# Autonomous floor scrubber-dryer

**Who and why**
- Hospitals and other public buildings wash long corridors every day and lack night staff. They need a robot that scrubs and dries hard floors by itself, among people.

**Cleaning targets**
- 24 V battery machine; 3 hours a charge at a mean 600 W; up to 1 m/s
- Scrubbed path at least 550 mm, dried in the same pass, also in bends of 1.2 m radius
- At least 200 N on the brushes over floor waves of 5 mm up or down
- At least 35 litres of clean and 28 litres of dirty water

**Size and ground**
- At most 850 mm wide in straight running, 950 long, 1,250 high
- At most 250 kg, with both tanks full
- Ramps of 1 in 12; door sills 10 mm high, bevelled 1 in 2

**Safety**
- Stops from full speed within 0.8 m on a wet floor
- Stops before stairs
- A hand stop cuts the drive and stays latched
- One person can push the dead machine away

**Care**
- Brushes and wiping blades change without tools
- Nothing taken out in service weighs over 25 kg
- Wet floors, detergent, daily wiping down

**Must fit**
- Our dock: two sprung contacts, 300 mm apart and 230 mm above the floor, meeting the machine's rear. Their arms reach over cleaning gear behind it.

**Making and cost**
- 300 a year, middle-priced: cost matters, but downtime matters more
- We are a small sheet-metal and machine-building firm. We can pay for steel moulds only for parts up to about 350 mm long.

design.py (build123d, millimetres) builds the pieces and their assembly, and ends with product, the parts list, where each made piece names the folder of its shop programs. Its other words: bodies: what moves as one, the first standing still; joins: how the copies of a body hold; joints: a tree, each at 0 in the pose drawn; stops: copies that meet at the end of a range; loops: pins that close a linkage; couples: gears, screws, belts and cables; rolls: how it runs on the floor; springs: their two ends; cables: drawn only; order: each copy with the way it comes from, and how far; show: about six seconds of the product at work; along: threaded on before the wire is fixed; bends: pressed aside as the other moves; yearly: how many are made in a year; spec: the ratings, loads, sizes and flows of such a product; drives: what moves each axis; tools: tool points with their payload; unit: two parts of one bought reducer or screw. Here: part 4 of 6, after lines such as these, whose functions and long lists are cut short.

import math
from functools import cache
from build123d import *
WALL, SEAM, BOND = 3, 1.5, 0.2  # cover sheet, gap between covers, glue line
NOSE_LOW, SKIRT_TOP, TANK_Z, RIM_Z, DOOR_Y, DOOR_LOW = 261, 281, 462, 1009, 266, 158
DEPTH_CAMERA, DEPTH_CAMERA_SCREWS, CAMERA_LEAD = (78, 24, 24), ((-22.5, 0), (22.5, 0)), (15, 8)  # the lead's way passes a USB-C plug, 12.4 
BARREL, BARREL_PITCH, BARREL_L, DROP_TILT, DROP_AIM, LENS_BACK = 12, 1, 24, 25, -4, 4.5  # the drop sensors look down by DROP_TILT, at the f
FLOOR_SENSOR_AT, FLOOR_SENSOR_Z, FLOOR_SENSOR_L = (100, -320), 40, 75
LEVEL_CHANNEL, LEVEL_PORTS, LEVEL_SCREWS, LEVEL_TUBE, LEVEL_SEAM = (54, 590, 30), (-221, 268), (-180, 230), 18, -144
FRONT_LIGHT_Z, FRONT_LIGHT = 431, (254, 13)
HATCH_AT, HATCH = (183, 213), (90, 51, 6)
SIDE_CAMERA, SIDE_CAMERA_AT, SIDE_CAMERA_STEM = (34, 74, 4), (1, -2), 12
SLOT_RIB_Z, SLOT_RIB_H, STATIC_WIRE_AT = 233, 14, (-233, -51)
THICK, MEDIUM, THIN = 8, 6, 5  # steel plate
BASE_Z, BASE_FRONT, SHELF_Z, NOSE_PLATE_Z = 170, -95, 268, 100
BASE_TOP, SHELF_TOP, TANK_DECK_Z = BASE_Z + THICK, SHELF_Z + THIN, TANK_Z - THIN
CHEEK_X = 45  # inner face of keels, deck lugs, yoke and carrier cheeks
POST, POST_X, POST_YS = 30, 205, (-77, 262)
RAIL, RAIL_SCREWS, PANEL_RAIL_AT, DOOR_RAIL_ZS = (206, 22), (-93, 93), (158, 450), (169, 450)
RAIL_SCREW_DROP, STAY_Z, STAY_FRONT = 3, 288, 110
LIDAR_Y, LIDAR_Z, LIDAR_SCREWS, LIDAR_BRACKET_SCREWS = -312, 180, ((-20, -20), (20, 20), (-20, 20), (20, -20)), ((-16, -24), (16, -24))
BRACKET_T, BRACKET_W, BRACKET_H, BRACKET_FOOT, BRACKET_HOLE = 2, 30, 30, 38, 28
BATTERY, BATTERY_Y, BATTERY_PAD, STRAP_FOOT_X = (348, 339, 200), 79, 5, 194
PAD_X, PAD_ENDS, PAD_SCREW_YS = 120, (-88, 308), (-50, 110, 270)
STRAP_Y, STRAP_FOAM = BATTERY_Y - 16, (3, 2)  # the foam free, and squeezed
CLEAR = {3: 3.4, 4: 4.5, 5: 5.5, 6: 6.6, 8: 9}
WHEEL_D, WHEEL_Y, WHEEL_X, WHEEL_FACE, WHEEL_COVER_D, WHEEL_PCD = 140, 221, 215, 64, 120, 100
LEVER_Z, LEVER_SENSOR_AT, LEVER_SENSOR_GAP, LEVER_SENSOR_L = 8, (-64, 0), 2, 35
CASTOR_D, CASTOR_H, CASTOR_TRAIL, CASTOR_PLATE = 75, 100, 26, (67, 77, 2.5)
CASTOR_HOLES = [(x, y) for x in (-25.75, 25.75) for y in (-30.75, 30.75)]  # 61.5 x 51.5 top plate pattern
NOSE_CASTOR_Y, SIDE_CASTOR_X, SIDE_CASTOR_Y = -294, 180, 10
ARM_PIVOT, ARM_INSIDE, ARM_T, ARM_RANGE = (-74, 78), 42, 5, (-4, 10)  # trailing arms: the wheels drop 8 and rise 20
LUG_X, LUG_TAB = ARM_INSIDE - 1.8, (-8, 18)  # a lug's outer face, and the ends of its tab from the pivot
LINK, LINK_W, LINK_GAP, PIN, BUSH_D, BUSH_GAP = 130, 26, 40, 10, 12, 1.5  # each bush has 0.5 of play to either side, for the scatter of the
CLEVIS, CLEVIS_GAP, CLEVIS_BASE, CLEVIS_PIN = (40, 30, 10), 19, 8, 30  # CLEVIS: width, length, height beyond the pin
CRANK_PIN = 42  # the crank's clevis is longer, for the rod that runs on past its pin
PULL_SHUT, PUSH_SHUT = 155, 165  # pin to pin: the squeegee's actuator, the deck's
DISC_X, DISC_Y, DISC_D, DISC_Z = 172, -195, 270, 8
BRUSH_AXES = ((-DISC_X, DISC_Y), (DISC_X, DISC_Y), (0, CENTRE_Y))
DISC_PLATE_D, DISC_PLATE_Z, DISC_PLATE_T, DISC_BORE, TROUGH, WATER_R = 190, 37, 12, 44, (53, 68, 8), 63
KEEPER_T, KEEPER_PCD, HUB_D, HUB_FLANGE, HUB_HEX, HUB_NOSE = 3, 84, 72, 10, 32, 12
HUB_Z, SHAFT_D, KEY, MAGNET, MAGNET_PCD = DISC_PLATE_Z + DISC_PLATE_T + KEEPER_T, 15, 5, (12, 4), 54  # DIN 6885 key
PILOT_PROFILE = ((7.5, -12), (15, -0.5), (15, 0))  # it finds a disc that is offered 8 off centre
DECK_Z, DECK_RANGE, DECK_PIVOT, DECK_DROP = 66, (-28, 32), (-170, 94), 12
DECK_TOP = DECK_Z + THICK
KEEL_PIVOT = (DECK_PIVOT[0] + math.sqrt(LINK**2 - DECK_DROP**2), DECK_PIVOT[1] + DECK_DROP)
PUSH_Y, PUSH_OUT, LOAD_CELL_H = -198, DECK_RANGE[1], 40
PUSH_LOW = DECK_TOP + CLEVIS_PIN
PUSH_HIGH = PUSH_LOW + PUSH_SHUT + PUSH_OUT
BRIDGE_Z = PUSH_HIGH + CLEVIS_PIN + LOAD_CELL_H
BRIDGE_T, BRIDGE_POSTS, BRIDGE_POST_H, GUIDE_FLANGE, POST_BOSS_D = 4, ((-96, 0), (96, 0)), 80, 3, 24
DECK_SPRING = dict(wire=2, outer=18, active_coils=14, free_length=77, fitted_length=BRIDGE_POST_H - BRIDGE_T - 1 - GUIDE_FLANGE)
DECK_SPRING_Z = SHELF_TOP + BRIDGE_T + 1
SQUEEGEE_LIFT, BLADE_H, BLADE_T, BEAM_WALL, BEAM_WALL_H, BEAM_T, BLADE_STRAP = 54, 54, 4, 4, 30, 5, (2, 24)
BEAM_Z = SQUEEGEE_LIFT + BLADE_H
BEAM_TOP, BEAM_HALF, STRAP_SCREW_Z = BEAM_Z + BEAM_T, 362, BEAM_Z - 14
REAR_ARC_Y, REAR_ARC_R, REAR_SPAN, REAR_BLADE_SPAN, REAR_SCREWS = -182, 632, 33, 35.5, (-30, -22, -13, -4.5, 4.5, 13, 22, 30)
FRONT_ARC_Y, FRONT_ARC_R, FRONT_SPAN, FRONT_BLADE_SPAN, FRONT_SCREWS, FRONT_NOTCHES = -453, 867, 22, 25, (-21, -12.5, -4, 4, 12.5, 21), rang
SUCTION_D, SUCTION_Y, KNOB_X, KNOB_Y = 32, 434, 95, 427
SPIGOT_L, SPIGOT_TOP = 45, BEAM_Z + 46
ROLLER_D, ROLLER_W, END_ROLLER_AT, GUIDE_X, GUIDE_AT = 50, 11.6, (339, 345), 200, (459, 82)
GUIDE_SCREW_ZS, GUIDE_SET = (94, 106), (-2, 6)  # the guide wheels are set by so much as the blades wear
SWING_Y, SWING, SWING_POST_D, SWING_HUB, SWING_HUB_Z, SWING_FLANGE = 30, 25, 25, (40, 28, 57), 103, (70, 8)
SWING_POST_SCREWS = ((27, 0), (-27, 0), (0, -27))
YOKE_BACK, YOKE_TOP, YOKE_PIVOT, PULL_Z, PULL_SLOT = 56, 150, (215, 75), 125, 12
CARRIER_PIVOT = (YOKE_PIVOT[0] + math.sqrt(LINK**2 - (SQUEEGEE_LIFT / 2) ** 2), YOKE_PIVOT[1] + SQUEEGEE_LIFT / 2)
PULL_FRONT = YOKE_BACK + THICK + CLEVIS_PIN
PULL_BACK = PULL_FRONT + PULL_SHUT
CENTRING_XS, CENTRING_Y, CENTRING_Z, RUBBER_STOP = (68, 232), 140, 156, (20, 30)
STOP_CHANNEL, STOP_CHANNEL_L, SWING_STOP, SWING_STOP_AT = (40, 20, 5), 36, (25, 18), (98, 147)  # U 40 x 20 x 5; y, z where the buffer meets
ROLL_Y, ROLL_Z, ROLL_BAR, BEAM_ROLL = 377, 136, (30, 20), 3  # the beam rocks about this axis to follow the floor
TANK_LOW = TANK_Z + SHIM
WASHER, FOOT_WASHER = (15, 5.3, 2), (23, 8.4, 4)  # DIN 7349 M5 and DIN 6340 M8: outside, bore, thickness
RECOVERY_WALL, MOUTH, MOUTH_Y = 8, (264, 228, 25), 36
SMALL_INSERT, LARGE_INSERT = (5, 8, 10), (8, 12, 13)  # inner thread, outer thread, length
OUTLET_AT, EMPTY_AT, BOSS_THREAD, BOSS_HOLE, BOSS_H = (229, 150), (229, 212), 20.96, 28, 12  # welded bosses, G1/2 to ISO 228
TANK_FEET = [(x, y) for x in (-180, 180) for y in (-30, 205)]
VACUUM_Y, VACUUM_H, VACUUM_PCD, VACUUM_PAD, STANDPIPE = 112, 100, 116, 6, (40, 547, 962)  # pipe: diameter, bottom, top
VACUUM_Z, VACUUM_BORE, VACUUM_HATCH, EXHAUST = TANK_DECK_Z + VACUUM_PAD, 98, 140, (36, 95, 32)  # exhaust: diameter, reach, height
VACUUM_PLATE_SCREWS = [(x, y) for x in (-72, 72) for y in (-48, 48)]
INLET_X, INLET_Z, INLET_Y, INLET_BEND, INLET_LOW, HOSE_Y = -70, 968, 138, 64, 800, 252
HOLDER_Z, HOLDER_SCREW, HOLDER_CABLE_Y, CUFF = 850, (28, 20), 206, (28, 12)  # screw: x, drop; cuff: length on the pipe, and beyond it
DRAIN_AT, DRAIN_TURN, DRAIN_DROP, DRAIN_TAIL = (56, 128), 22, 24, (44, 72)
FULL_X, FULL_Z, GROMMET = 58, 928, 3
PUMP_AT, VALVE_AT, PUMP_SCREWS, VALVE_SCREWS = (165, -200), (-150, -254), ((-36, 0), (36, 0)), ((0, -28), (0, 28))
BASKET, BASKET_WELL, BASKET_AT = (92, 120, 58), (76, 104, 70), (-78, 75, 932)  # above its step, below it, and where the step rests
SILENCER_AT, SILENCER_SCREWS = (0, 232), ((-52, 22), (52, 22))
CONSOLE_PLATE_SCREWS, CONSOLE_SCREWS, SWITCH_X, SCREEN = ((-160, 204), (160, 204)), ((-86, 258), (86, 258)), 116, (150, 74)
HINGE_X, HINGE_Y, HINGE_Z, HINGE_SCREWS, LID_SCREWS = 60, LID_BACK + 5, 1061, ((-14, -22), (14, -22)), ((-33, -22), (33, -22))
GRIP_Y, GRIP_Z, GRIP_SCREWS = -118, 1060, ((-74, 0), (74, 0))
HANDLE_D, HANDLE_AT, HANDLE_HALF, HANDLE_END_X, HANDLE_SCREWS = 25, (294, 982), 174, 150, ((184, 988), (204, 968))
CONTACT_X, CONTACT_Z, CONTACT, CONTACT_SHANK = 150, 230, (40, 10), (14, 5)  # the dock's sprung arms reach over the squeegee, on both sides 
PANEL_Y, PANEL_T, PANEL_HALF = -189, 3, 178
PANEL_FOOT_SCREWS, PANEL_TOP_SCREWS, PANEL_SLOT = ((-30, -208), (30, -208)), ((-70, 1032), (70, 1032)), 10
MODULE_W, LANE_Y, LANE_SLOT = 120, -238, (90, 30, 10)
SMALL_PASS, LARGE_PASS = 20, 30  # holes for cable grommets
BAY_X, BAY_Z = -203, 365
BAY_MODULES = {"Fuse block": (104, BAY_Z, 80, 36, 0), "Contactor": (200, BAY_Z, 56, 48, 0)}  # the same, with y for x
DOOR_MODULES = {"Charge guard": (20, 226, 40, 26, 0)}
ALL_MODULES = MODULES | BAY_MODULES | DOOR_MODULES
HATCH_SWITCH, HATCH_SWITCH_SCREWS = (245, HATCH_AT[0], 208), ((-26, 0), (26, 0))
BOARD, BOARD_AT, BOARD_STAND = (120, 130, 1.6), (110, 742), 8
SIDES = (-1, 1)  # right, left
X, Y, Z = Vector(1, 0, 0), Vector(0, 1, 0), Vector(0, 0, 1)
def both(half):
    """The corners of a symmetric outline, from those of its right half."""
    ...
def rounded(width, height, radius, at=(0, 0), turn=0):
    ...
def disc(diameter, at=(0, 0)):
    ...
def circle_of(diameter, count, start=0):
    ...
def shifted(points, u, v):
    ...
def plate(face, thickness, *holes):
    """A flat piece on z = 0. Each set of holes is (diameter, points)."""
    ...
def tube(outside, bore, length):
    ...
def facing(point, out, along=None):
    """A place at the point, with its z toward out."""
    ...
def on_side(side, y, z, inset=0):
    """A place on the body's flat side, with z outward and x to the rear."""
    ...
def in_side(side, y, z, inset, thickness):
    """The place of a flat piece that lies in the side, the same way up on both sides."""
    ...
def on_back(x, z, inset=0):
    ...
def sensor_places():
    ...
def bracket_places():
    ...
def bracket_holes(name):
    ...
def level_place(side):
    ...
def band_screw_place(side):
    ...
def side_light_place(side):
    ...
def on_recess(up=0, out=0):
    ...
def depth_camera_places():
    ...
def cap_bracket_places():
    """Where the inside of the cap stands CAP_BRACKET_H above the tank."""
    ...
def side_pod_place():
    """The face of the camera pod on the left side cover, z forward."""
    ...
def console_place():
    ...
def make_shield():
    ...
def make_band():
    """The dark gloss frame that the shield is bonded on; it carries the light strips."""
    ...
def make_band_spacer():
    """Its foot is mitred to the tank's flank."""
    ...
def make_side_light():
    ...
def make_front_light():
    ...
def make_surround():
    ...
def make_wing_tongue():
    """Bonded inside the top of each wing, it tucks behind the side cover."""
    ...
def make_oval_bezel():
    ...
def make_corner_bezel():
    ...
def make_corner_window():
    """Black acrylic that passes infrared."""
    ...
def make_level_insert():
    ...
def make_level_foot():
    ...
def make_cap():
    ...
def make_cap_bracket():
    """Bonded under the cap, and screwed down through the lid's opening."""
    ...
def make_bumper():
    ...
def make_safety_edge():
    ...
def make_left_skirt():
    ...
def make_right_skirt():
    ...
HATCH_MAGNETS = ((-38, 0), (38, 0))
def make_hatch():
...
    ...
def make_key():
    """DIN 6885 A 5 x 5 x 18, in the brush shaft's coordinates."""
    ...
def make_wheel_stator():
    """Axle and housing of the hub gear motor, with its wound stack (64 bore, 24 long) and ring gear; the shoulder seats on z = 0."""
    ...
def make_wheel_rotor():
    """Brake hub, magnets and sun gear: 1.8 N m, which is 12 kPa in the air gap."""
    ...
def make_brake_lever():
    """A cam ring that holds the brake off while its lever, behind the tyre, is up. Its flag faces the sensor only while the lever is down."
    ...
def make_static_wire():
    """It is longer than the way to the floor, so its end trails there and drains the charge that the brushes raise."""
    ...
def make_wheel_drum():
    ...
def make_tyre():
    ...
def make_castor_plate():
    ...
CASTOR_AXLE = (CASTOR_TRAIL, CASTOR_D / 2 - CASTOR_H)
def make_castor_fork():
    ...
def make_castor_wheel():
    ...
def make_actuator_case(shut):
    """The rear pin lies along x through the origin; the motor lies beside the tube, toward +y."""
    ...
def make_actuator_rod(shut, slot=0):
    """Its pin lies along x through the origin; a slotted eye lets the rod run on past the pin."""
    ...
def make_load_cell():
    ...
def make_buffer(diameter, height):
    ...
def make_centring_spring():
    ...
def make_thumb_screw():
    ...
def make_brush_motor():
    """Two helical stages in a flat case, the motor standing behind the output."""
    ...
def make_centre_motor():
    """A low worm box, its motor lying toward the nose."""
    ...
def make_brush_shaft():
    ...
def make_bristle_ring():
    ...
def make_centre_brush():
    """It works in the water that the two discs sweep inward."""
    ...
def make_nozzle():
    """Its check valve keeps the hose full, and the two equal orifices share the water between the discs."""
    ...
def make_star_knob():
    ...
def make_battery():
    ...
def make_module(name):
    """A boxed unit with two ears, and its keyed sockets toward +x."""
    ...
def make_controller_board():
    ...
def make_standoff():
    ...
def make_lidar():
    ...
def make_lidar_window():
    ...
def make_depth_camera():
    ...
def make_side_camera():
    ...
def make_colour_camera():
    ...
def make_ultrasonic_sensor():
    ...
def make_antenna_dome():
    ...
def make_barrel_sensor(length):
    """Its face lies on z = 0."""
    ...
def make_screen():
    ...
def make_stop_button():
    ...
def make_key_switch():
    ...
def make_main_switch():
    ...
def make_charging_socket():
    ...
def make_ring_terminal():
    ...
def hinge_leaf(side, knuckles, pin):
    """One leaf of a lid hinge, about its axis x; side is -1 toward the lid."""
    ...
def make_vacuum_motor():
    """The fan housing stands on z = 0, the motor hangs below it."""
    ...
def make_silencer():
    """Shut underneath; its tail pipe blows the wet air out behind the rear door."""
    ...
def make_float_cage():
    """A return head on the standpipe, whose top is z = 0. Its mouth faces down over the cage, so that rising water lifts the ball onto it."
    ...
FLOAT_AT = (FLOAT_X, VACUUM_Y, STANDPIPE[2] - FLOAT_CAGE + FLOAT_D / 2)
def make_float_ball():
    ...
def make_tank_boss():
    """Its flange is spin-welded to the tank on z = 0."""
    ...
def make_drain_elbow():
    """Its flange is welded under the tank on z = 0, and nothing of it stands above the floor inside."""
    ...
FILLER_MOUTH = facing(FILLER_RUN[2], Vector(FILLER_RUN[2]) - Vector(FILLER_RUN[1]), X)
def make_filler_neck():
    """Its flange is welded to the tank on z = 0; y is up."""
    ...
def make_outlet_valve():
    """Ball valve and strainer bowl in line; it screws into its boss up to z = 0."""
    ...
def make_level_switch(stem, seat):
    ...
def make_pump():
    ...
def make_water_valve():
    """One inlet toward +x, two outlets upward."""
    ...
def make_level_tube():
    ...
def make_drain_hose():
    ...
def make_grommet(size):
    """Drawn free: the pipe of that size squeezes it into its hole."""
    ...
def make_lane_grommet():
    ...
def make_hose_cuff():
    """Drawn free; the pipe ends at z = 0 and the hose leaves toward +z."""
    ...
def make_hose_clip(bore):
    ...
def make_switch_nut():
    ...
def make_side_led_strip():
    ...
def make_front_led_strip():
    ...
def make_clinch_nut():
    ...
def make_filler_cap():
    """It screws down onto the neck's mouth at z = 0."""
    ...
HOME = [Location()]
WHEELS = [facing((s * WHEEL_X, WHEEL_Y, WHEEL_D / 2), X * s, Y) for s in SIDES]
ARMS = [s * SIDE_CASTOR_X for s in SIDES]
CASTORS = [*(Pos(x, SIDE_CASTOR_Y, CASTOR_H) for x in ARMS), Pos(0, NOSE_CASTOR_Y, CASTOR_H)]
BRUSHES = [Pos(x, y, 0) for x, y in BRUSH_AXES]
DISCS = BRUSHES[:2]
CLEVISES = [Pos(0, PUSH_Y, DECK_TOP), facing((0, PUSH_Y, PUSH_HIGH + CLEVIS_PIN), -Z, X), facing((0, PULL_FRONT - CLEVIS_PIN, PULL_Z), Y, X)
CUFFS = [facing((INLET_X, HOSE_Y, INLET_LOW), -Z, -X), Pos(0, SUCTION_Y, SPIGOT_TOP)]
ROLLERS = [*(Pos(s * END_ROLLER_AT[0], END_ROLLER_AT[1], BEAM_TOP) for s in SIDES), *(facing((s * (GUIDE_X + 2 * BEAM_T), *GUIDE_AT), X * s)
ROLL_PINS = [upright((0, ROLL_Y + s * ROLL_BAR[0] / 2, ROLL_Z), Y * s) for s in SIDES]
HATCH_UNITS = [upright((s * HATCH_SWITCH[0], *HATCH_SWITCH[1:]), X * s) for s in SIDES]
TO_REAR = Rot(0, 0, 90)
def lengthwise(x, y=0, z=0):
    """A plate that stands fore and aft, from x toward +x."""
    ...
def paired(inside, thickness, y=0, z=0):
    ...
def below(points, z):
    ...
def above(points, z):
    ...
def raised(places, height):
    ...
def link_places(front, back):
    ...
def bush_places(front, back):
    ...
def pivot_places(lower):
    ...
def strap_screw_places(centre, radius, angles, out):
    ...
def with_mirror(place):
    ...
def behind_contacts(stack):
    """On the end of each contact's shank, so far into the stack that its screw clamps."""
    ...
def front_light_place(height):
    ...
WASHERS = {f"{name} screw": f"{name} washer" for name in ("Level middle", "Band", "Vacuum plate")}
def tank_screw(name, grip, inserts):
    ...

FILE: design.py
@cache
def screws():
    """Each kind of screw: standard, size, length and places."""
    # Not only those so named: every screw, pivot and axle nut that goes into metal gets medium thread lock, but for contacts, blade straps and guide wheels
    button, sunk = "ISO7380", "ISO10642"
    in_tank = {name: tank_screw(name, *fixing) for name, fixing in tank_fixings().items()}
    return in_tank | {
        "Wheel cover screw": (sunk, 3, 8, [wheel * Pos(x, y, WHEEL_FACE + WALL) for wheel in WHEELS for x, y in circle_of(WHEEL_PCD, 6, 30)]),
        "Castor screw, thread lock": (button, 8, 16, [castor * place for castor in CASTORS for place in below(CASTOR_HOLES, -CASTOR_PLATE[2])]),
        "Clevis screw": (button, 8, 16, raised(CLEVISES, CLEVIS_BASE)),
        "Load cell screw": (button, 8, 12, above([(0, PUSH_Y)], BRIDGE_Z + BRIDGE_T)),
        "Brush motor screw": (button, 6, 20, below(motor_screw_points(), DECK_Z)),
        "Hub screw, thread lock": (sunk, 6, 25, below(BRUSH_AXES, HUB_Z - HUB_NOSE + PILOT_PROFILE[0][1])),
        "Disc screw": (button, 4, 25, [d * place for d in BRUSHES for place in above(circle_of(KEEPER_PCD, 3), HUB_Z)]),
        "Swing post screw": (button, 6, 16, below(shifted(SWING_POST_SCREWS, 0, SWING_Y), BASE_Z - SWING_FLANGE[1])),
        "Yoke screw": (button, 8, 16, below([(0, SWING_Y)], BASE_Z + SWING_POST_END - 3)),
        "Guide screw": (button, 5, 10, [facing((s * GUIDE_X, GUIDE_AT[0], z), X * -s) for s in SIDES for z in GUIDE_SCREW_ZS]),
        "Lidar screw": (button, 3, 8, below(shifted(LIDAR_SCREWS, 0, LIDAR_Y), LIDAR_Z - 3)),
        "Lidar bracket screw": (button, 5, 12, [facing((s * (LIDAR_BRACKET_PATH[0][0] + 1.5), *p), X * s) for s in SIDES for p in shifted(LIDAR_BRACKET_SCREWS, LIDAR_Y, LIDAR_Z)]),
        "Battery strap screw, thread lock": (button, 6, 10, above(both([(STRAP_FOOT_X, STRAP_Y)]), BASE_TOP + 2)),
        "Pump screw, thread lock": (button, 5, 8, above([*shifted(PUMP_SCREWS, *PUMP_AT), *shifted(VALVE_SCREWS, *VALVE_AT)], SHELF_TOP + 3)),
        "Vacuum motor screw": (button, 5, 16, below(shifted(circle_of(VACUUM_PCD, 3, 90), 0, VACUUM_Y), TANK_DECK_Z - PANEL_T)),
        "Vacuum plate screw": (button, 5, 10, below(shifted(VACUUM_PLATE_SCREWS, 0, VACUUM_Y), TANK_DECK_Z - PANEL_T - WASHER[2])),
        "Silencer screw": (button, 5, 8, above(shifted(SILENCER_SCREWS, *SILENCER_AT), TANK_Z + 3)),
        "Cradle screw": (button, 5, 16, raised(cradle_screw_places(), 1)),
        "Tank screw": (button, 8, 25, below(TANK_FEET, TANK_DECK_Z - FOOT_WASHER[2])),
        "Module screw, thread lock": (button, 3, 6, raised(module_screw_places(), 2)),
        "Bay module screw, thread lock": (button, 3, 6, raised(module_screw_places(BAY_MODULES), 2)),
        "Door module screw": (button, 3, 10, door_module_screw_places()),
        "Switch screw": (button, 4, 10, [unit * place for unit in HATCH_UNITS for place in above(HATCH_SWITCH_SCREWS, PANEL_T)]),
        "Pad screw": (sunk, 4, 12, above(pad_screw_points(), BASE_TOP + BATTERY_PAD - 0.5)),
        "Board screw": (button, 3, 6, raised(board_screw_places(), BOARD_STAND + BOARD[2])),
        "Panel foot screw": (button, 5, 8, above(PANEL_FOOT_SCREWS, TANK_Z + PANEL_T)),
        "Panel top screw": (button, 5, 10, [on_panel(*point) for point in PANEL_TOP_SCREWS]),
        "Camera screw": (button, 3, 10, [camera * place for camera, grip in zip(depth_camera_places(), (WALL + BRACKET_T, BRACKET_T)) for place in below(DEPTH_CAMERA_SCREWS, -DEPTH_CAMERA[2] - grip)]),
        "Shield screw": (button, 5, 8, below(bracket_holes("Shield bracket"), TANK_DECK_Z - BRACKET_T)),
        "Surround screw": (button, 5, 10, below([*bracket_holes("Surround bracket"), *bracket_holes("Nose bracket")], SHELF_Z)),
        "Bumper screw": (button, 5, 8, below(bracket_holes("Bumper bracket"), NOSE_PLATE_Z - BRACKET_T)),
        "Skirt screw": (button, 5, 10, below(bracket_holes("Skirt bracket"), BASE_Z - BRACKET_T)),
        "Side panel screw": (button, 5, 8, [on_side(s, PANEL_RAIL_AT[0] + u, PANEL_RAIL_AT[1] - RAIL_SCREW_DROP) for s in SIDES for u in RAIL_SCREWS]),
        "Door screw": (button, 5, 8, door_screw_places()),
        "Contact screw": (button, 6, 16, behind_contacts(4.4)),
        "Console screw": (button, 5, 12, below(CONSOLE_SCREWS, RIM_Z)),
        "Lid screw": (sunk, 5, 12, raised(lid_insert_places(), 4)),
        "Grip screw": (button, 5, 12, raised(grip_insert_places(), WALL)),
        "Hinge screw": (button, 5, 8, [facing((s * HINGE_X + u, HINGE_Y + 5 + PANEL_T, HINGE_Z + v), Y) for s in SIDES for u, v in HINGE_SCREWS]),
    }


@cache
def places():
    rear, front = [Pos(0, REAR_ARC_Y, BEAM_Z)], [Pos(0, FRONT_ARC_Y, BEAM_Z)]
    hinges = [Pos(s * HINGE_X, HINGE_Y, HINGE_Z) for s in SIDES]
    hatch_frames = [in_side(s, *HATCH_AT, WALL, WALL) for s in SIDES]
    at_home = ("Shield", "Band", "Surround", "Cap", "Bumper", "Safety edge", "Rear door", "Camera housing", "Left handle end", "Right handle end",
               "Console", "Clean tank", "Recovery tank", "Lid")
    return {
        **dict.fromkeys(at_home, HOME),
        **sensor_places(),
        **bracket_places(),
        **{name: screw[3] for name, screw in screws().items()},
        **{washer: raised(screws()[screw][3], -WASHER[2]) for screw, washer in WASHERS.items()},
        **{name: [module_place(name)] for name in ALL_MODULES},
        # frame
        "Base plate": raised(HOME, BASE_Z),
        "Keel": paired(CHEEK_X, THICK),
        "Nose plate": raised(HOME, NOSE_PLATE_Z),
        "Shelf": raised(HOME, SHELF_Z),
        "Post boss": below(shifted(BRIDGE_POSTS, 0, PUSH_Y), SHELF_Z),
        "Stop channel": stop_channel_places(),
        "Tank deck": raised(HOME, TANK_DECK_Z),
        "Post": above([(s * POST_X, y) for s in SIDES for y in POST_YS], BASE_TOP),
        "Cover rail": [*(in_side(s, *PANEL_RAIL_AT, WALL, THIN) for s in SIDES), *(on_back(0, z, WALL + THIN) for z in DOOR_RAIL_ZS)],
        "Side stay": [Pos(0, 0, STAY_Z + THIN) * Rot(0, 180, 0), Pos(0, 0, STAY_Z)],
        "Slot wall": [Pos(0, 0, SHELF_Z - SLOT_WALL_H / 2) * Rot(-90, 0, 0)],
        "Slot rib": slot_rib_places(),
        "Wheel bracket": paired(WHEEL_X - THICK, THICK, WHEEL_Y, WHEEL_D / 2),
        "Castor lug": [Pos(x, 0, 0) * place for x in ARMS for place in paired(LUG_X - THICK, THICK, *ARM_PIVOT)],
        "Spring spigot": [Pos(x, SIDE_CASTOR_Y, z) for z in (CASTOR_H + ARM_T, BASE_Z - THICK) for x in ARMS],
        "Small cable grommet": [*above(both([WHEEL_CABLE_HOLE]), BASE_TOP), *above(SHELF_CABLE_HOLES, SHELF_TOP), *above(EDGE_CABLE_HOLES[1:], NOSE_PLATE_Z + MEDIUM)],
        "Large cable grommet": [*above(both([DECK_CABLE_HOLE, DECK_HOSE_HOLE]), SHELF_TOP), *above(DECK_PASSES, TANK_Z)],
        "Lane grommet": above([(0, LANE_Y)], TANK_Z),
        "Lidar bracket": above([(0, LIDAR_Y)], LIDAR_Z),
        "Lidar": above([(0, LIDAR_Y)], LIDAR_Z),
        "Lidar window": above([(0, LIDAR_Y)], LIDAR_Z),
        "Floor sensor nut": above(FLOOR_SENSORS, NOSE_PLATE_Z + MEDIUM),
        "Bridge": above([(0, PUSH_Y)], SHELF_TOP),
        "Fuse plate": [lengthwise(BAY_X)],
        "Switch plate": HATCH_UNITS,
        "Main switch": HATCH_UNITS[:1],
        "Charging socket": HATCH_UNITS[1:],
        "Battery pad": above(both([(-PAD_X, 0)]), BASE_TOP),
        "Battery": above([(0, BATTERY_Y)], BASE_TOP + BATTERY_PAD),
        "Battery stop": above(BATTERY_STOPS, BASE_TOP),
        "Battery strap": above([(0, STRAP_Y)], BASE_TOP),
        "Strap foam": below([(0, STRAP_Y)], BASE_TOP + BATTERY_PAD + BATTERY[2] + STRAP_FOAM[1]),
        # running gear
        "Wheel stator": WHEELS,
        "Wheel drum": WHEELS,
        "Tyre": WHEELS,
        "Wheel bearing": [wheel * Pos(0, 0, z) for wheel in WHEELS for z in (19, 45.5)],
        "Wheel rotor": WHEELS,
        "Wheel reducer": raised(WHEELS, 47),
        "Brake lever": raised(WHEELS, LEVER_Z),
        "Lever sensor": [wheel * Pos(*LEVER_SENSOR_AT, LEVER_Z - LEVER_SENSOR_GAP) for wheel in WHEELS],
        "Lever sensor nut": [wheel * facing((*LEVER_SENSOR_AT, -THICK), -Z) for wheel in WHEELS],
        "Wheel brake": raised(WHEELS, 5),
        "Wheel encoder": raised(WHEELS, 18),
        "Axle nut": [wheel * facing((0, 0, -THICK), -Z) for wheel in WHEELS],
        "Wheel cover": raised(WHEELS, WHEEL_FACE),
        "Castor plate": CASTORS,
        "Castor nut": [castor * place for castor, seat in zip(CASTORS, (ARM_T, ARM_T, MEDIUM)) for place in above(CASTOR_HOLES, seat)],
        "Castor fork": CASTORS,
        "Castor wheel": [castor * facing((0, *CASTOR_AXLE), X) for castor in CASTORS],
        "Castor arm": CASTORS[:2],
        "Arm cheek": [Pos(x, 0, 0) * place for x in ARMS for place in paired(ARM_INSIDE, ARM_T)],
        "Arm stop": below(ARM_STOPS, BASE_Z),
        "Static wire": below([STATIC_WIRE_AT], BASE_Z),
        "Castor spring": raised(CASTORS[:2], ARM_T),
        "Arm bush": [facing((x + s * ARM_INSIDE, *ARM_PIVOT), X * -s) for x in ARMS for s in SIDES],
        "Arm pivot": [facing((x + s * LUG_X, *ARM_PIVOT), X * s) for x in ARMS for s in SIDES],
        # brush deck
        "Deck plate": raised(HOME, DECK_Z),
        "Deck lug": paired(CHEEK_X, THICK, *DECK_PIVOT),
        "Deck link": link_places(DECK_PIVOT, KEEL_PIVOT),
        "Deck link bush": bush_places(DECK_PIVOT, KEEL_PIVOT),
        "Keel pivot": pivot_places(KEEL_PIVOT),
        "Deck pivot": pivot_places(DECK_PIVOT),
        "Clevis": CLEVISES[:3],
        "Crank clevis": CLEVISES[3:],
        "Clevis pin": [clevis * facing((-CLEVIS_GAP / 2, 0, pin), X) for clevis, pin in zip(CLEVISES, [CLEVIS_PIN] * 3 + [CRANK_PIN])],
        "Deck actuator case": [facing((0, PUSH_Y, PUSH_HIGH), -Z, -X)],
        "Deck actuator rod": [facing((0, PUSH_Y, PUSH_LOW), -Z, -X)],
        "Squeegee actuator case": [facing((0, PULL_FRONT, PULL_Z), Y, X)],
        "Squeegee actuator rod": [facing((0, PULL_BACK, PULL_Z), Y, X)],
        "Load cell": above([(0, PUSH_Y)], PUSH_HIGH + CLEVIS_PIN),
        "Bridge post": above(shifted(BRIDGE_POSTS, 0, PUSH_Y), SHELF_TOP),
        "Bridge bush": above(shifted(BRIDGE_POSTS, 0, PUSH_Y), SHELF_TOP + BRIDGE_T),
        "Deck spring": above(shifted(BRIDGE_POSTS, 0, PUSH_Y), DECK_SPRING_Z),
        "Spring guide": above(shifted(BRIDGE_POSTS, 0, PUSH_Y), DECK_SPRING_Z + DECK_SPRING["fitted_length"]),
        **dict.fromkeys(("Centre motor", "Centre shaft"), raised(BRUSHES[2:], DECK_TOP)),
        "Centre brush": raised(BRUSHES[2:], DISC_Z),
        "Brush motor": raised(DISCS, DECK_TOP),
        "Brush shaft": raised(DISCS, DECK_TOP),
        "Key": raised(BRUSHES, DECK_TOP),
        "Disc hub": raised(BRUSHES, HUB_Z),
        "Hub magnet": [d * place for d in BRUSHES for place in above(circle_of(MAGNET_PCD, 3, 30), HUB_Z)],
        "Hub pilot": raised(BRUSHES, HUB_Z - HUB_NOSE),
        "Disc keeper": raised(BRUSHES, HUB_Z - KEEPER_T),
        "Disc plate": raised(DISCS, DISC_PLATE_Z),
        "Bristle ring": raised(DISCS, DISC_Z),
        "Nozzle": above(both([(-DISC_X - WATER_R, DISC_Y)]), DECK_TOP),
        # squeegee
        "Swing post": above([(0, SWING_Y)], BASE_Z),
        "Swing stop": [channel * BUFFER_SEAT for channel in stop_channel_places()],
        "Swing hub": above([(0, SWING_Y)], SWING_HUB_Z),
        "Swing bush": [*below([(0, SWING_Y)], SWING_HUB_Z), Pos(0, SWING_Y, SWING_HUB_Z + SWING_HUB[2])],
        "Yoke washer": below([(0, SWING_Y)], BASE_Z + SWING_POST_END),
        "Yoke plate": [Pos(0, 0, z) for z in (110, YOKE_TOP - 10)],
        "Yoke back": [Plane.XZ.offset(-YOKE_BACK - THICK).location],
        "Yoke cheek": paired(CHEEK_X, THICK),
        "Spring lug": [facing((x, y, YOKE_TOP - THICK), Z, X * s) for s, (x, y) in zip(SIDES, centring_pins(0))],
        "Centring spring": [facing((x, y, CENTRING_Z), Z, X * s) for s, (x, y) in zip(SIDES, centring_pins(0))],
        "Yoke spring pin": above(centring_pins(0), YOKE_TOP),
        "Frame spring pin": below(centring_pins(1), BASE_Z),
        "Crank link": link_places(YOKE_PIVOT, CARRIER_PIVOT)[::2],
        "Squeegee link": link_places(YOKE_PIVOT, CARRIER_PIVOT)[1::2],
        "Squeegee link bush": bush_places(YOKE_PIVOT, CARRIER_PIVOT),
        "Yoke pivot": pivot_places(YOKE_PIVOT),
        "Carrier pivot": pivot_places(CARRIER_PIVOT),
        "Lift crank": [Plane.XZ.offset(-PULL_BACK - CRANK_PIN - THICK).location],
        "Carrier cheek": paired(CHEEK_X, THICK),
        "Carrier plate": raised(HOME, BEAM_TOP),
        "Roll bar": [lengthwise(0, ROLL_Y, ROLL_Z)],
        "Roll lug": raised(ROLL_PINS, BUSH_GAP),
        "Roll bush": [place * Rot(180, 0, 0) for place in raised(ROLL_PINS, BUSH_GAP)],
        "Roll pin": ROLL_PINS,
        "Star knob": above(both([(KNOB_X, KNOB_Y)]), BEAM_TOP + MEDIUM),
        "Knob nut": below(both([(KNOB_X, KNOB_Y)]), BEAM_Z),
        "Beam top": raised(HOME, BEAM_Z),
        **dict.fromkeys(("Beam rear wall", "Rear blade", "Rear strap"), rear),
        **dict.fromkeys(("Beam front wall", "Front blade", "Front strap"), front),
        "Guide lug": paired(GUIDE_X, BEAM_T),
        "Guide slider": paired(GUIDE_X + BEAM_T, BEAM_T),
        "Rear strap screw": strap_screw_places(REAR_ARC_Y, sum(STRIPS["rear strap"][:2]), REAR_SCREWS, Y),
        "Front strap screw": strap_screw_places(FRONT_ARC_Y, STRIPS["front strap"][0] - 0.04, FRONT_SCREWS, -Y),  # the flat heads bear with their rims on the hollow strap
        "Squeegee roller": raised(ROLLERS, 0.2),
        "Roller axle": ROLLERS,
        "Spigot": [Pos(0, SUCTION_Y, SPIGOT_TOP - SPIGOT_L)],
        # water and air
        "Tank insert": tank_insert_places(),
        "Tank foot insert": below(TANK_FEET, TANK_LOW),
        "Tank washer": below(TANK_FEET, TANK_DECK_Z),
        "Tank shim": [Pos(0, 0, TANK_LOW) * Rot(0, 180, 0), Pos(0, 0, TANK_Z)],
        "Pocket shim": [on_floor(0, 0, lift=0)],
        **dict.fromkeys(("Level insert", "Level foot", "Level tube"), [level_place(s) for s in SIDES]),
        "Level switch": [recovery_back(FULL_X, FULL_Z)],
        "Low level switch": below([EMPTY_AT], TANK_LOW - BOSS_H),
        "Tank boss": below([OUTLET_AT, EMPTY_AT], TANK_LOW),
        "Filler neck": [filler_place()],
        "Filler cap": [filler_place() * FILLER_MOUTH],
        "Outlet valve": above([OUTLET_AT], TANK_LOW - BOSS_H),
        "Pump": above([PUMP_AT], SHELF_TOP),
        "Water valve": above([VALVE_AT], SHELF_TOP),
        "Vacuum plate": above([(0, VACUUM_Y)], TANK_DECK_Z - PANEL_T),
        "Vacuum pad": above([(0, VACUUM_Y)], TANK_DECK_Z),
        "Vacuum motor": above([(0, VACUUM_Y)], VACUUM_Z),
        "Silencer": above([SILENCER_AT], TANK_Z),
        "Standpipe": above([(0, VACUUM_Y)], STANDPIPE[1]),
        "Standpipe grommet": [standpipe_port(), Pos(0, VACUUM_Y, VACUUM_Z + VACUUM_H)],
        "Float cage": above([(0, VACUUM_Y)], STANDPIPE[2]),
        "Float ball": [Pos(FLOAT_AT)],
        "Pipe grommet": [recovery_back(INLET_X, INLET_Z), Pos(INLET_X, HOSE_Y, HOLDER_Z)],
        "Pipe holder": [TO_REAR],
        "Recovery insert": tank_insert_places(recovery=True),
        "Holder grommet": [Pos(x, HOLDER_CABLE_Y, HOLDER_Z) for x in (0, FULL_X)],
        "Hose cuff": CUFFS,
        "Cuff clip": raised(CUFFS, -16),
        "Port grommet": [*clean_tank_ports(), recovery_back(FULL_X, FULL_Z)],
        "Drain elbow": [drain_place()],
        "Hose clip": [drain_place() * facing((0, DRAIN_TAIL[0] + 9, -DRAIN_DROP), Y, Z)],
        "Suction pipe": [Pos(INLET_X, 0, INLET_Z)],
        "Basket": [Pos(BASKET_AT)],
        "Basket cradle": [CRADLE_PLACE],
        "Cradle washer": cradle_screw_places(),
        "Cradle nut": [place * Rot(180, 0, 0) for place in raised(cradle_screw_places(), -RECOVERY_WALL - BRACKET_T)],
        "Drain hose": HOME,
        # top and electronics
        "Lid insert": lid_insert_places() + grip_insert_places(),
        "Lid grip": above([(0, GRIP_Y)], GRIP_Z),
        "Lid gasket": above([(0, MOUTH_Y)], RIM_Z),
        "Hinge fixed leaf": hinges,
        "Hinge lid leaf": hinges,
        "Console plate": [TO_REAR],
        "Console insert": below(CONSOLE_SCREWS, RIM_Z + PANEL_T),
        "Screen": [console_place()],
        "Stop button": [console_place() * Pos(SWITCH_X, 0)],
        "Key switch": [console_place() * Pos(-SWITCH_X, 0)],
        "Switch nut": [console_place() * place for place in below(both([(-SWITCH_X, 0)]), -WALL)],
        "Handle bar": [facing((-HANDLE_HALF, *HANDLE_AT), X)],
        **dict.fromkeys(("Electronics panel", "Splash guard", "Guard seal"), [TO_REAR]),
        "Guard nut": [facing((x, GUARD_Y + BRACKET_T / 2, z), Y) for x, z in PANEL_TOP_SCREWS],
        "Door module nut": raised(module_screw_places(DOOR_MODULES), 2),
        "Standoff": board_screw_places(),
        "Controller board": raised([on_panel(*BOARD_AT)], BOARD_STAND),
        # fittings of the covers
        "Band spacer": raised(map(band_screw_place, SIDES), -WALL),
        "Side light": [side_light_place(s) for s in SIDES],
        "Side LED strip": raised(map(side_light_place, SIDES), -2),
        "Front light": [front_light_place(FRONT_LIGHT[1])],
        "Front LED strip": [front_light_place(5)],
        **dict.fromkeys(("Left skirt", "Left side cover"), [on_side(1, 0, 0)]),
        **dict.fromkeys(("Right skirt", "Right side cover"), [on_side(-1, 0, 0) * Rot(0, 0, 180)]),
        "Cap bracket": cap_bracket_places(),
        "Camera bracket": [on_recess() * CAMERA_BRACKET_TURN],
        "Depth camera": depth_camera_places(),
        "Side camera": with_mirror(on_side(1, 0, 0) * side_pod_place() * Pos(SIDE_CAMERA_AT)),
        "Wing tongue": [in_side(s, 64, 900, WALL + 0.1, 2) for s in SIDES],
        "Clinch nut": [place * Pos(BRACKET_HOLE, 0) for name in ("Surround bracket", "Nose bracket") for place in bracket_places()[name]],
        "Side panel": [in_side(s, 0, 0, 0, WALL) for s in SIDES],
        "Hatch": [in_side(s, *HATCH_AT, 0, WALL) for s in SIDES],
        "Hatch frame": hatch_frames,
        "Hatch magnet": [frame * Pos(*p) for frame in hatch_frames for p in HATCH_MAGNETS],
        "Contact cushion": behind_contacts(WALL - CONTACT_SHANK[1]),
        "Contact washer": behind_contacts(0),
        "Ring terminal": behind_contacts(2),
        "Contact spring washer": behind_contacts(2.8),
        "Charging contact": contact_places(),
    }


def placed(name, piece):
    return [place * piece for place in places()[name]]


def screwed(name):
    return placed(name, make_screw(*screws()[name][:3]))


if __name__ == "__main__":
    assembly = Compound(children=[
        *placed("Shield", make_shield()),  # Shield
        *placed("Band", make_band()),  # Band
        *placed("Wing tongue", make_wing_tongue()),  # Wing tongue
        *placed("Hatch frame", make_hatch_frame()),  # Hatch frame
        *placed("Band spacer", make_band_spacer()),  # Band spacer
        *placed("Surround", make_surround()),  # Surround
        *placed("Cap", make_cap()),  # Cap
        *placed("Bumper", make_bumper()),  # Bumper
        *placed("Left skirt", make_left_skirt()),  # Left skirt
        *placed("Right skirt", make_right_skirt()),  # Right skirt
        *placed("Side panel", make_side_panel()),  # Side panel
        *placed("Rear door", make_rear_door()),  # Rear door
        *placed("Clean tank", make_clean_tank()),  # Clean tank
        *placed("Lid", make_lid()),  # Lid
        *placed("Recovery tank", make_recovery_tank()),  # Recovery tank
        *placed("Left side cover", make_left_side_cover()),  # Left side cover
        *placed("Right side cover", make_right_side_cover()),  # Right side cover
        *placed("Console", make_console()),  # Console
        *placed("Left handle end", make_left_handle_end()),  # Left handle end
        *placed("Right handle end", make_right_handle_end()),  # Right handle end
        *placed("Camera housing", make_camera_housing()),  # Camera housing
        *placed("Side light", make_side_light()),  # Side light
        *placed("Front light", make_front_light()),  # Front light
        *placed("Level insert", make_level_insert()),  # Level insert
        *placed("Level foot", make_level_foot()),  # Level foot
        *placed("Standpipe", make_standpipe()),  # Standpipe
        *placed("Disc plate", make_disc_plate()),  # Disc plate
        *placed("Basket", make_basket()),  # Basket
        *placed("Squeegee roller", make_squeegee_roller()),  # Squeegee roller
        *placed("Rear blade", make_rear_blade()),  # Rear blade
        *placed("Front blade", make_front_blade()),  # Front blade
        *placed("Battery pad", make_battery_pad()),  # Battery pad
        *placed("Vacuum pad", make_vacuum_pad()),  # Vacuum pad
        *placed("Vacuum plate", make_vacuum_plate()),  # Vacuum plate
        *placed("Tank shim", make_tank_shim()),  # Tank shim

        *placed("Pocket shim", make_pocket_shim()),  # Pocket shim
        *placed("Splash guard", make_splash_guard()),  # Splash guard
        *placed("Guard seal", make_guard_seal()),  # Guard seal
        *placed("Base plate", make_base_plate()),  # Base plate
        *placed("Keel", make_keel()),  # Keel
        *placed("Nose plate", make_nose_plate()),  # Nose plate
        *placed("Shelf", make_shelf()),  # Shelf
        *placed("Post boss", make_post_boss()),  # Post boss
        *placed("Stop channel", make_stop_channel()),  # Stop channel
        *placed("Tank deck", make_tank_deck()),  # Tank deck
        *placed("Post", make_post()),  # Post
        *placed("Cover rail", make_cover_rail()),  # Cover rail
        *placed("Side stay", make_side_stay()),  # Side stay
        *placed("Slot wall", make_slot_wall()),  # Slot wall
        *placed("Slot rib", make_slot_rib()),  # Slot rib
        *placed("Fuse plate", make_fuse_plate()),  # Fuse plate
        *placed("Switch plate", make_switch_plate()),  # Switch plate
        *placed("Wheel bracket", make_wheel_bracket()),  # Wheel bracket
        *placed("Castor lug", make_castor_lug()),  # Castor lug
        *placed("Spring spigot", make_spring_spigot()),  # Spring spigot
        *placed("Castor arm", make_castor_arm()),  # Castor arm
        *placed("Arm cheek", make_arm_cheek()),  # Arm cheek
        *placed("Deck plate", make_deck_plate()),  # Deck plate
        *placed("Deck lug", make_deck_lug()),  # Deck lug
        *placed("Lidar bracket", make_lidar_bracket()),  # Lidar bracket
        *placed("Bridge", make_bridge()),  # Bridge
        *placed("Battery strap", make_battery_strap()),  # Battery strap
        *placed("Electronics panel", make_electronics_panel()),  # Electronics panel
        *placed("Console plate", make_console_plate()),  # Console plate
        *placed("Swing hub", make_swing_hub()),  # Swing hub
        *placed("Yoke plate", make_yoke_plate()),  # Yoke plate
        *placed("Yoke back", make_yoke_back()),  # Yoke back
        *placed("Yoke cheek", make_yoke_cheek()),  # Yoke cheek
        *placed("Lift crank", make_lift_crank()),  # Lift crank
        *placed("Carrier cheek", make_carrier_cheek()),  # Carrier cheek
        *placed("Carrier plate", make_carrier_plate()),  # Carrier plate
        *placed("Spring lug", make_spring_lug()),  # Spring lug
        *placed("Roll bar", make_roll_bar()),  # Roll bar
        *placed("Roll lug", make_roll_lug()),  # Roll lug
        *placed("Deck link", make_link()),  # Deck link
        *placed("Crank link", make_link()),  # Crank link
        *placed("Squeegee link", make_link()),  # Squeegee link
        *placed("Hatch", make_hatch()),  # Hatch
        *placed("Beam top", make_beam_top()),  # Beam top
        *placed("Beam rear wall", make_beam_rear_wall()),  # Beam rear wall
        *placed("Beam front wall", make_beam_front_wall()),  # Beam front wall
        *placed("Rear strap", make_rear_strap()),  # Rear strap
        *placed("Front strap", make_front_strap()),  # Front strap
        *placed("Guide lug", make_guide_lug()),  # Guide lug
        *placed("Guide slider", make_guide_slider()),  # Guide slider
        *placed("Spigot", make_spigot()),  # Spigot
        *placed("Suction pipe", make_suction_pipe()),  # Suction pipe
        *placed("Pipe holder", make_pipe_holder()),  # Pipe holder
        *placed("Basket cradle", make_basket_cradle()),  # Basket cradle
        *placed("Lid grip", make_lid_grip()),  # Lid grip
        *placed("Swing post", make_swing_post()),  # Swing post
        *placed("Handle bar", make_handle_bar()),  # Handle bar
        *placed("Disc keeper", make_disc_keeper()),  # Disc keeper
        *placed("Castor spring", make_castor_spring()),  # Castor spring
        *placed("Deck spring", make_deck_spring()),  # Deck spring
        *placed("Spring guide", make_spring_guide()),  # Spring guide
        *placed("Bridge bush", make_bridge_bush()),  # Bridge bush
        *placed("Bumper bracket", make_bumper_bracket()),  # Bumper bracket
        *placed("Shield bracket", make_shield_bracket()),  # Shield bracket
        *placed("Nose bracket", make_nose_bracket()),  # Nose bracket
        *placed("Cap bracket", make_cap_bracket()),  # Cap bracket
        *placed("Camera bracket", make_camera_bracket()),  # Camera bracket
        *placed("Skirt bracket", make_skirt_bracket()),  # Skirt bracket
        *placed("Surround bracket", make_skirt_bracket()),  # Surround bracket
        *placed("Wheel cover", make_wheel_cover()),  # Wheel cover
        *placed("Clevis", make_clevis()),  # Clevis
        *placed("Crank clevis", make_clevis(CRANK_PIN)),  # Crank clevis
        *placed("Disc hub", make_disc_hub()),  # Disc hub
        *placed("Hub pilot", make_hub_pilot()),  # Hub pilot
        *placed("Charging contact", make_charging_contact()),  # Charging contact
        *placed("Controller board", make_controller_board()),  # Controller board
        *placed("Wheel stator", make_wheel_stator()),  # Wheel stator
        *placed("Wheel drum", make_wheel_drum()),  # Wheel drum
        *placed("Tyre", make_tyre()),  # Tyre
        *placed("Wheel bearing", tube(105.9, 90, 8)),  # Wheel bearing
        *placed("Wheel rotor", make_wheel_rotor()),  # Wheel rotor
        *placed("Wheel reducer", tube(79.6, 10.2, 12)),  # Wheel reducer
        *placed("Brake lever", make_brake_lever()),  # Brake lever
        *placed("Wheel brake", tube(84, 14, 13)),  # Wheel brake
        *placed("Wheel encoder", tube(60, 15, 3)),  # Wheel encoder
        *placed("Axle nut", make_axle_nut()),  # Axle nut
        *placed("Castor nut", make_weld_nut(8)),  # Castor nut
        *placed("Knob nut", make_weld_nut(8)),  # Knob nut
        *placed("Cradle nut", make_weld_nut(5)),  # Cradle nut
        *placed("Guard nut", make_weld_nut(5)),  # Guard nut
        *placed("Castor plate", make_castor_plate()),  # Castor plate
        *placed("Castor fork", make_castor_fork()),  # Castor fork
        *placed("Castor wheel", make_castor_wheel()),  # Castor wheel
        *placed("Arm bush", make_flanged_bush(PIN, BUSH_D, 7, 18, 1)),  # Arm bush
        *placed("Roll bush", make_flanged_bush(PIN, BUSH_D, 9, 18, 1)),  # Roll bush
        *placed("Deck link bush", make_flanged_bush(PIN, BUSH_D, 9, 18, 1)),  # Deck link bush
        *placed("Squeegee link bush", make_flanged_bush(PIN, BUSH_D, 9, 18, 1)),  # Squeegee link bush
        *placed("Arm pivot", make_shoulder_screw(PIN, 10)),  # Arm pivot
        *placed("Keel pivot", make_shoulder_screw(PIN, 10)),  # Keel pivot
        *placed("Deck pivot", make_shoulder_screw(PIN, 10)),  # Deck pivot
        *placed("Yoke pivot", make_shoulder_screw(PIN, 10)),  # Yoke pivot
        *placed("Carrier pivot", make_shoulder_screw(PIN, 10)),  # Carrier pivot
        *placed("Roll pin", make_shoulder_screw(PIN, 10)),  # Roll pin
        *placed("Clevis pin", make_shoulder_screw(PIN, 30)),  # Clevis pin
        *placed("Roller axle", make_shoulder_screw(6, 12, BEAM_T)),  # Roller axle
        *placed("Yoke spring pin", make_shoulder_screw(PIN, 10)),  # Yoke spring pin
        *placed("Frame spring pin", make_shoulder_screw(PIN, 16)),  # Frame spring pin
        *placed("Swing bush", make_flanged_bush(SWING_POST_D, SWING_HUB[1], 16.5, 35, 1.5)),  # Swing bush
        *placed("Deck actuator case", make_actuator_case(PUSH_SHUT)),  # Deck actuator case
        *placed("Deck actuator rod", make_actuator_rod(PUSH_SHUT)),  # Deck actuator rod
        *placed("Squeegee actuator case", make_actuator_case(PULL_SHUT)),  # Squeegee actuator case
        *placed("Squeegee actuator rod", make_actuator_rod(PULL_SHUT, PULL_SLOT)),  # Squeegee actuator rod
        *placed("Load cell", make_load_cell()),  # Load cell
        *placed("Bridge post", make_shoulder_screw(PIN, BRIDGE_POST_H)),  # Bridge post
        *placed("Swing stop", make_buffer(*SWING_STOP)),  # Swing stop
        *placed("Arm stop", make_buffer(*RUBBER_STOP)),  # Arm stop
        *placed("Static wire", make_static_wire()),  # Static wire
        *placed("Battery stop", make_buffer(*RUBBER_STOP)),  # Battery stop
        *placed("Centring spring", make_centring_spring()),  # Centring spring
        *placed("Brush motor", make_brush_motor()),  # Brush motor
        *placed("Brush shaft", make_brush_shaft()),  # Brush shaft
        *placed("Centre motor", make_centre_motor()),  # Centre motor
        *placed("Centre shaft", make_brush_shaft()),  # Centre shaft
        *placed("Centre brush", make_centre_brush()),  # Centre brush
        *placed("Key", make_key()),  # Key
        *placed("Hub magnet", plate(disc(MAGNET[0]), MAGNET[1])),  # Hub magnet
        *placed("Hatch magnet", plate(disc(8), WALL)),  # Hatch magnet
        *placed("Clinch nut", make_clinch_nut()),  # Clinch nut
        *placed("Contact washer", tube(22, CLEAR[6], 2)),  # Contact washer
        *placed("Contact cushion", tube(22, CONTACT_SHANK[0], 2.5)),  # Contact cushion
        *placed("Ring terminal", make_ring_terminal()),  # Ring terminal
        *placed("Contact spring washer", tube(11.8, 6.1, 1.6)),  # Contact spring washer
        *placed("Yoke washer", tube(36, CLEAR[8], 3)),  # Yoke washer
        *placed("Bristle ring", make_bristle_ring()),  # Bristle ring
        *placed("Nozzle", make_nozzle()),  # Nozzle
        *placed("Star knob", make_star_knob()),  # Star knob
        *placed("Rear strap screw", make_thumb_screw()),  # Rear strap screw
        *placed("Tank insert", make_insert(*SMALL_INSERT)),  # Tank insert
        *placed("Lid insert", make_insert(*SMALL_INSERT)),  # Lid insert
        *placed("Console insert", make_console_insert()),  # Console insert
        *placed("Recovery insert", make_insert(*SMALL_INSERT)),  # Recovery insert
        *placed("Tank foot insert", make_insert(*LARGE_INSERT)),  # Tank foot insert
        *placed("Level tube", make_level_tube()),  # Level tube
        *placed("Level switch", make_level_switch(LEVEL_TUBE, 4)),  # Level switch
        *placed("Low level switch", make_level_switch(BOSS_THREAD, 0)),  # Low level switch
        *placed("Tank boss", make_tank_boss()),  # Tank boss
        *placed("Drain elbow", make_drain_elbow()),  # Drain elbow
        *placed("Filler neck", make_filler_neck()),  # Filler neck
        *placed("Cradle washer", tube(10, 5.3, 1)),  # Cradle washer
        *placed("Tank washer", tube(*FOOT_WASHER)),  # Tank washer
        *placed("Level middle washer", tube(*WASHER)),  # Level middle washer
        *screwed("Level middle screw"),  # Level middle screw
        *placed("Band washer", tube(*WASHER)),  # Band washer
        *placed("Vacuum plate washer", tube(*WASHER)),  # Vacuum plate washer
        *placed("Filler cap", make_filler_cap()),  # Filler cap
        *placed("Outlet valve", make_outlet_valve()),  # Outlet valve
        *placed("Pump", make_pump()),  # Pump
        *placed("Water valve", make_water_valve()),  # Water valve
        *placed("Vacuum motor", make_vacuum_motor()),  # Vacuum motor
        *placed("Silencer", make_silencer()),  # Silencer
        *placed("Float cage", make_float_cage()),  # Float cage
        *placed("Float ball", make_float_ball()),  # Float ball
        *placed("Standpipe grommet", make_grommet(STANDPIPE[0])),  # Standpipe grommet
        *placed("Pipe grommet", make_grommet(SUCTION_D)),  # Pipe grommet
        *placed("Port grommet", make_grommet(LEVEL_TUBE)),  # Port grommet
        *placed("Small cable grommet", make_grommet(SMALL_PASS - 2 * GROMMET)),  # Small cable grommet
        *placed("Holder grommet", make_grommet(SMALL_PASS - 2 * GROMMET)),  # Holder grommet
        *placed("Hose cuff", make_hose_cuff()),  # Hose cuff
        *placed("Large cable grommet", make_grommet(LARGE_PASS - 2 * GROMMET)),  # Large cable grommet
        *placed("Lane grommet", make_lane_grommet()),  # Lane grommet
        *placed("Lid gasket", make_lid_gasket()),  # Lid gasket
        *placed("Drain hose", make_drain_hose()),  # Drain hose
        *placed("Hose clip", make_hose_clip(SUCTION_D + 5.6)),  # Hose clip
        *placed("Cuff clip", make_hose_clip(SUCTION_D + 8.6)),  # Cuff clip
        *placed("Hinge fixed leaf", hinge_leaf(1, ((-18, 14), (18, 14)), 5)),  # Hinge fixed leaf
        *placed("Hinge lid leaf", hinge_leaf(-1, ((0, 21.8),), 5.04)),  # Hinge lid leaf
        *placed("Battery", make_battery()),  # Battery
        *placed("Strap foam", plate(rounded(320, 30, 1), STRAP_FOAM[0])),  # Strap foam
        *placed("Contactor", make_module("Contactor")),  # Contactor
        *placed("Wheel drive", make_module("Wheel drive")),  # Wheel drive
        *placed("Brush drive", make_module("Brush drive")),  # Brush drive
        *placed("Navigation computer", make_module("Navigation computer")),  # Navigation computer
        *placed("Fuse block", make_module("Fuse block")),  # Fuse block
        *placed("Terminal block", make_module("Terminal block")),  # Terminal block
        *placed("Main switch", make_main_switch()),  # Main switch
        *placed("Charging socket", make_charging_socket()),  # Charging socket
        *placed("Safety relay", make_module("Safety relay")),  # Safety relay
        *placed("Converter", make_module("Converter")),  # Converter
        *placed("Field controller", make_module("Field controller")),  # Field controller
        *placed("Precharge unit", make_module("Precharge unit")),  # Precharge unit
        *placed("Charge guard", make_module("Charge guard")),  # Charge guard
        *screwed("Door module screw"),  # Door module screw
        *placed("Door module nut", make_module_nut()),  # Door module nut
        *placed("Standoff", make_standoff()),  # Standoff
        *placed("Lidar", make_lidar()),  # Lidar
        *placed("Lidar window", make_lidar_window()),  # Lidar window
        *placed("Depth camera", make_depth_camera()),  # Depth camera
        *placed("Side camera", make_side_camera()),  # Side camera
        *placed("Colour camera", make_colour_camera()),  # Colour camera
        *placed("Ultrasonic sensor", make_ultrasonic_sensor()),  # Ultrasonic sensor
        *placed("Rear ultrasonic sensor", make_ultrasonic_sensor()),  # Rear ultrasonic sensor
        *placed("Docking camera", make_colour_camera()),  # Docking camera
        *placed("Oval bezel", make_oval_bezel()),  # Oval bezel
        *placed("Corner bezel", make_corner_bezel()),  # Corner bezel
        *placed("Corner window", make_corner_window()),  # Corner window
        *placed("Nose range sensor", make_barrel_sensor(BARREL_L)),  # Nose range sensor
        *placed("Rear range sensor", make_barrel_sensor(BARREL_L)),  # Rear range sensor
        *placed("Corner range sensor", make_barrel_sensor(BARREL_L)),  # Corner range sensor
        *placed("Floor sensor", make_barrel_sensor(FLOOR_SENSOR_L)),  # Floor sensor
        *placed("Lever sensor", make_barrel_sensor(LEVER_SENSOR_L)),  # Lever sensor
        *placed("Floor sensor nut", make_sensor_nut()),  # Floor sensor nut
        *placed("Lever sensor nut", make_sensor_nut()),  # Lever sensor nut
        *placed("Antenna dome", make_antenna_dome()),  # Antenna dome
        *placed("Screen", make_screen()),  # Screen
        *placed("Stop button", make_stop_button()),  # Stop button
        *placed("Key switch", make_key_switch()),  # Key switch
        *placed("Switch nut", make_switch_nut()),  # Switch nut
        *placed("Safety edge", make_safety_edge()),  # Safety edge
        *placed("Side LED strip", make_side_led_strip()),  # Side LED strip
        *placed("Front LED strip", make_front_led_strip()),  # Front LED strip
        *screwed("Side cover screw"),  # Side cover screw
        *screwed("Side cover long screw"),  # Side cover long screw
        *screwed("Level insert screw"),  # Level insert screw
        *screwed("Band screw"),  # Band screw
        *screwed("Handle screw"),  # Handle screw
        *screwed("Cap screw"),  # Cap screw
        *screwed("Console plate screw"),  # Console plate screw
        *screwed("Panel top screw"),  # Panel top screw
        *screwed("Guard screw"),  # Guard screw
        *screwed("Wheel cover screw"),  # Wheel cover screw
        *screwed("Castor screw, thread lock"),  # Castor screw, thread lock
        *screwed("Clevis screw"),  # Clevis screw
        *screwed("Load cell screw"),  # Load cell screw
        *screwed("Brush motor screw"),  # Brush motor screw
        *screwed("Hub screw, thread lock"),  # Hub screw, thread lock
        *screwed("Disc screw"),  # Disc screw
        *screwed("Swing post screw"),  # Swing post screw
        *screwed("Yoke screw"),  # Yoke screw
        *screwed("Guide screw"),  # Guide screw
        *placed("Front strap screw", make_thumb_screw()),  # Front strap screw
        *screwed("Lidar screw"),  # Lidar screw
        *screwed("Lidar bracket screw"),  # Lidar bracket screw
        *screwed("Battery strap screw, thread lock"),  # Battery strap screw, thread lock
        *screwed("Pump screw, thread lock"),  # Pump screw, thread lock
        *screwed("Vacuum motor screw"),  # Vacuum motor screw
        *screwed("Vacuum plate screw"),  # Vacuum plate screw
        *screwed("Silencer screw"),  # Silencer screw
        *screwed("Holder screw"),  # Holder screw
        *screwed("Cradle screw"),  # Cradle screw
        *screwed("Tank tie screw"),  # Tank tie screw
        *screwed("Grip screw"),  # Grip screw
        *screwed("Pad screw"),  # Pad screw
        *screwed("Bay module screw, thread lock"),  # Bay module screw, thread lock
        *screwed("Switch screw"),  # Switch screw
        *screwed("Tank screw"),  # Tank screw
        *screwed("Module screw, thread lock"),  # Module screw, thread lock
        *screwed("Board screw"),  # Board screw
        *screwed("Panel foot screw"),  # Panel foot screw
        *screwed("Camera screw"),  # Camera screw
        *screwed("Shield screw"),  # Shield screw
        *screwed("Surround screw"),  # Surround screw
        *screwed("Bumper screw"),  # Bumper screw
        *screwed("Skirt screw"),  # Skirt screw
        *screwed("Side panel screw"),  # Side panel screw
        *screwed("Door screw"),  # Door screw
        *screwed("Contact screw"),  # Contact screw
        *screwed("Console screw"),  # Console screw
        *screwed("Lid screw"),  # Lid screw
        *screwed("Hinge screw"),  # Hinge screw
    ])


# ---- The product
def every(*names):
    return [f"{name}-{k + 1}" for name in names for k in range(len(places()[name]))]


def share(k, of, *names):
    """The k-th of several equal shares of these pieces' copies."""
    return [copy for copies in map(every, names) for copy in copies[k * len(copies) // of : (k + 1) * len(copies) // of]]


def made(material, finish, *names, folder=None):
    return {name: {"folder": folder or name.lower().replace(" ", "_"), "material": material, "finish": finish} for name in names}


def bought(what, material, finish, grams, *threads):
    return {"bought": what, "material": material, "finish": finish, "grams": grams, **({"threads": list(threads)} if threads else {})}


def thread(male, size, start, end, at=(0, 0), pitch=None):
    return {"male": male, "d": size, "pitch": pitch or PITCH[size], "from": [*at, start], "to": [*at, end]}


def tapped(size, start, end, points=((0, 0),)):
    return [thread(False, size, start, end, at) for at in points]


def shoulder_screw(shoulder, length, grams):
    size, long = SHOULDER_SCREWS[shoulder][:2]
    return bought(f"shoulder screw {shoulder} x {length}, M{size}, ISO 7379, A2", "stainless steel 304", "stainless steel", grams, thread(True, size, 0, -long))


def screw_in_insert(size, outside, length, grams):
    return bought(f"screw-in threaded insert M{size} in M{outside} x {length}, self-locking, brass", "brass", "brass", grams, thread(True, outside, 0, -length), *tapped(size, 0, -length))


def link_bush(length):
    return bought(f"flanged plain bush {PIN} x {BUSH_D} x {length}, flange 18, plastic", "acetal (POM)", "grey plastic", 1)


OLIVE, BLACK, STAINLESS = "#3b3a2f plastic", "#1b1b1b paint", "stainless steel"
HUB_SERVO = "hub servo motor 140 mm with planetary gearbox 9:1, 24 V 300 W, 15 N m, with encoder and spring brake 2 N m on the rotor, latching hand release with sensor flag"
CASTOR = "swivel castor, top plate 77 x 67, 75 x 25 polyurethane, 100 kg"
DECK_ACTUATOR = "electric linear actuator 24 V, 500 N, 10 mm/s, stroke 60, self-locking, with encoder and end switches"
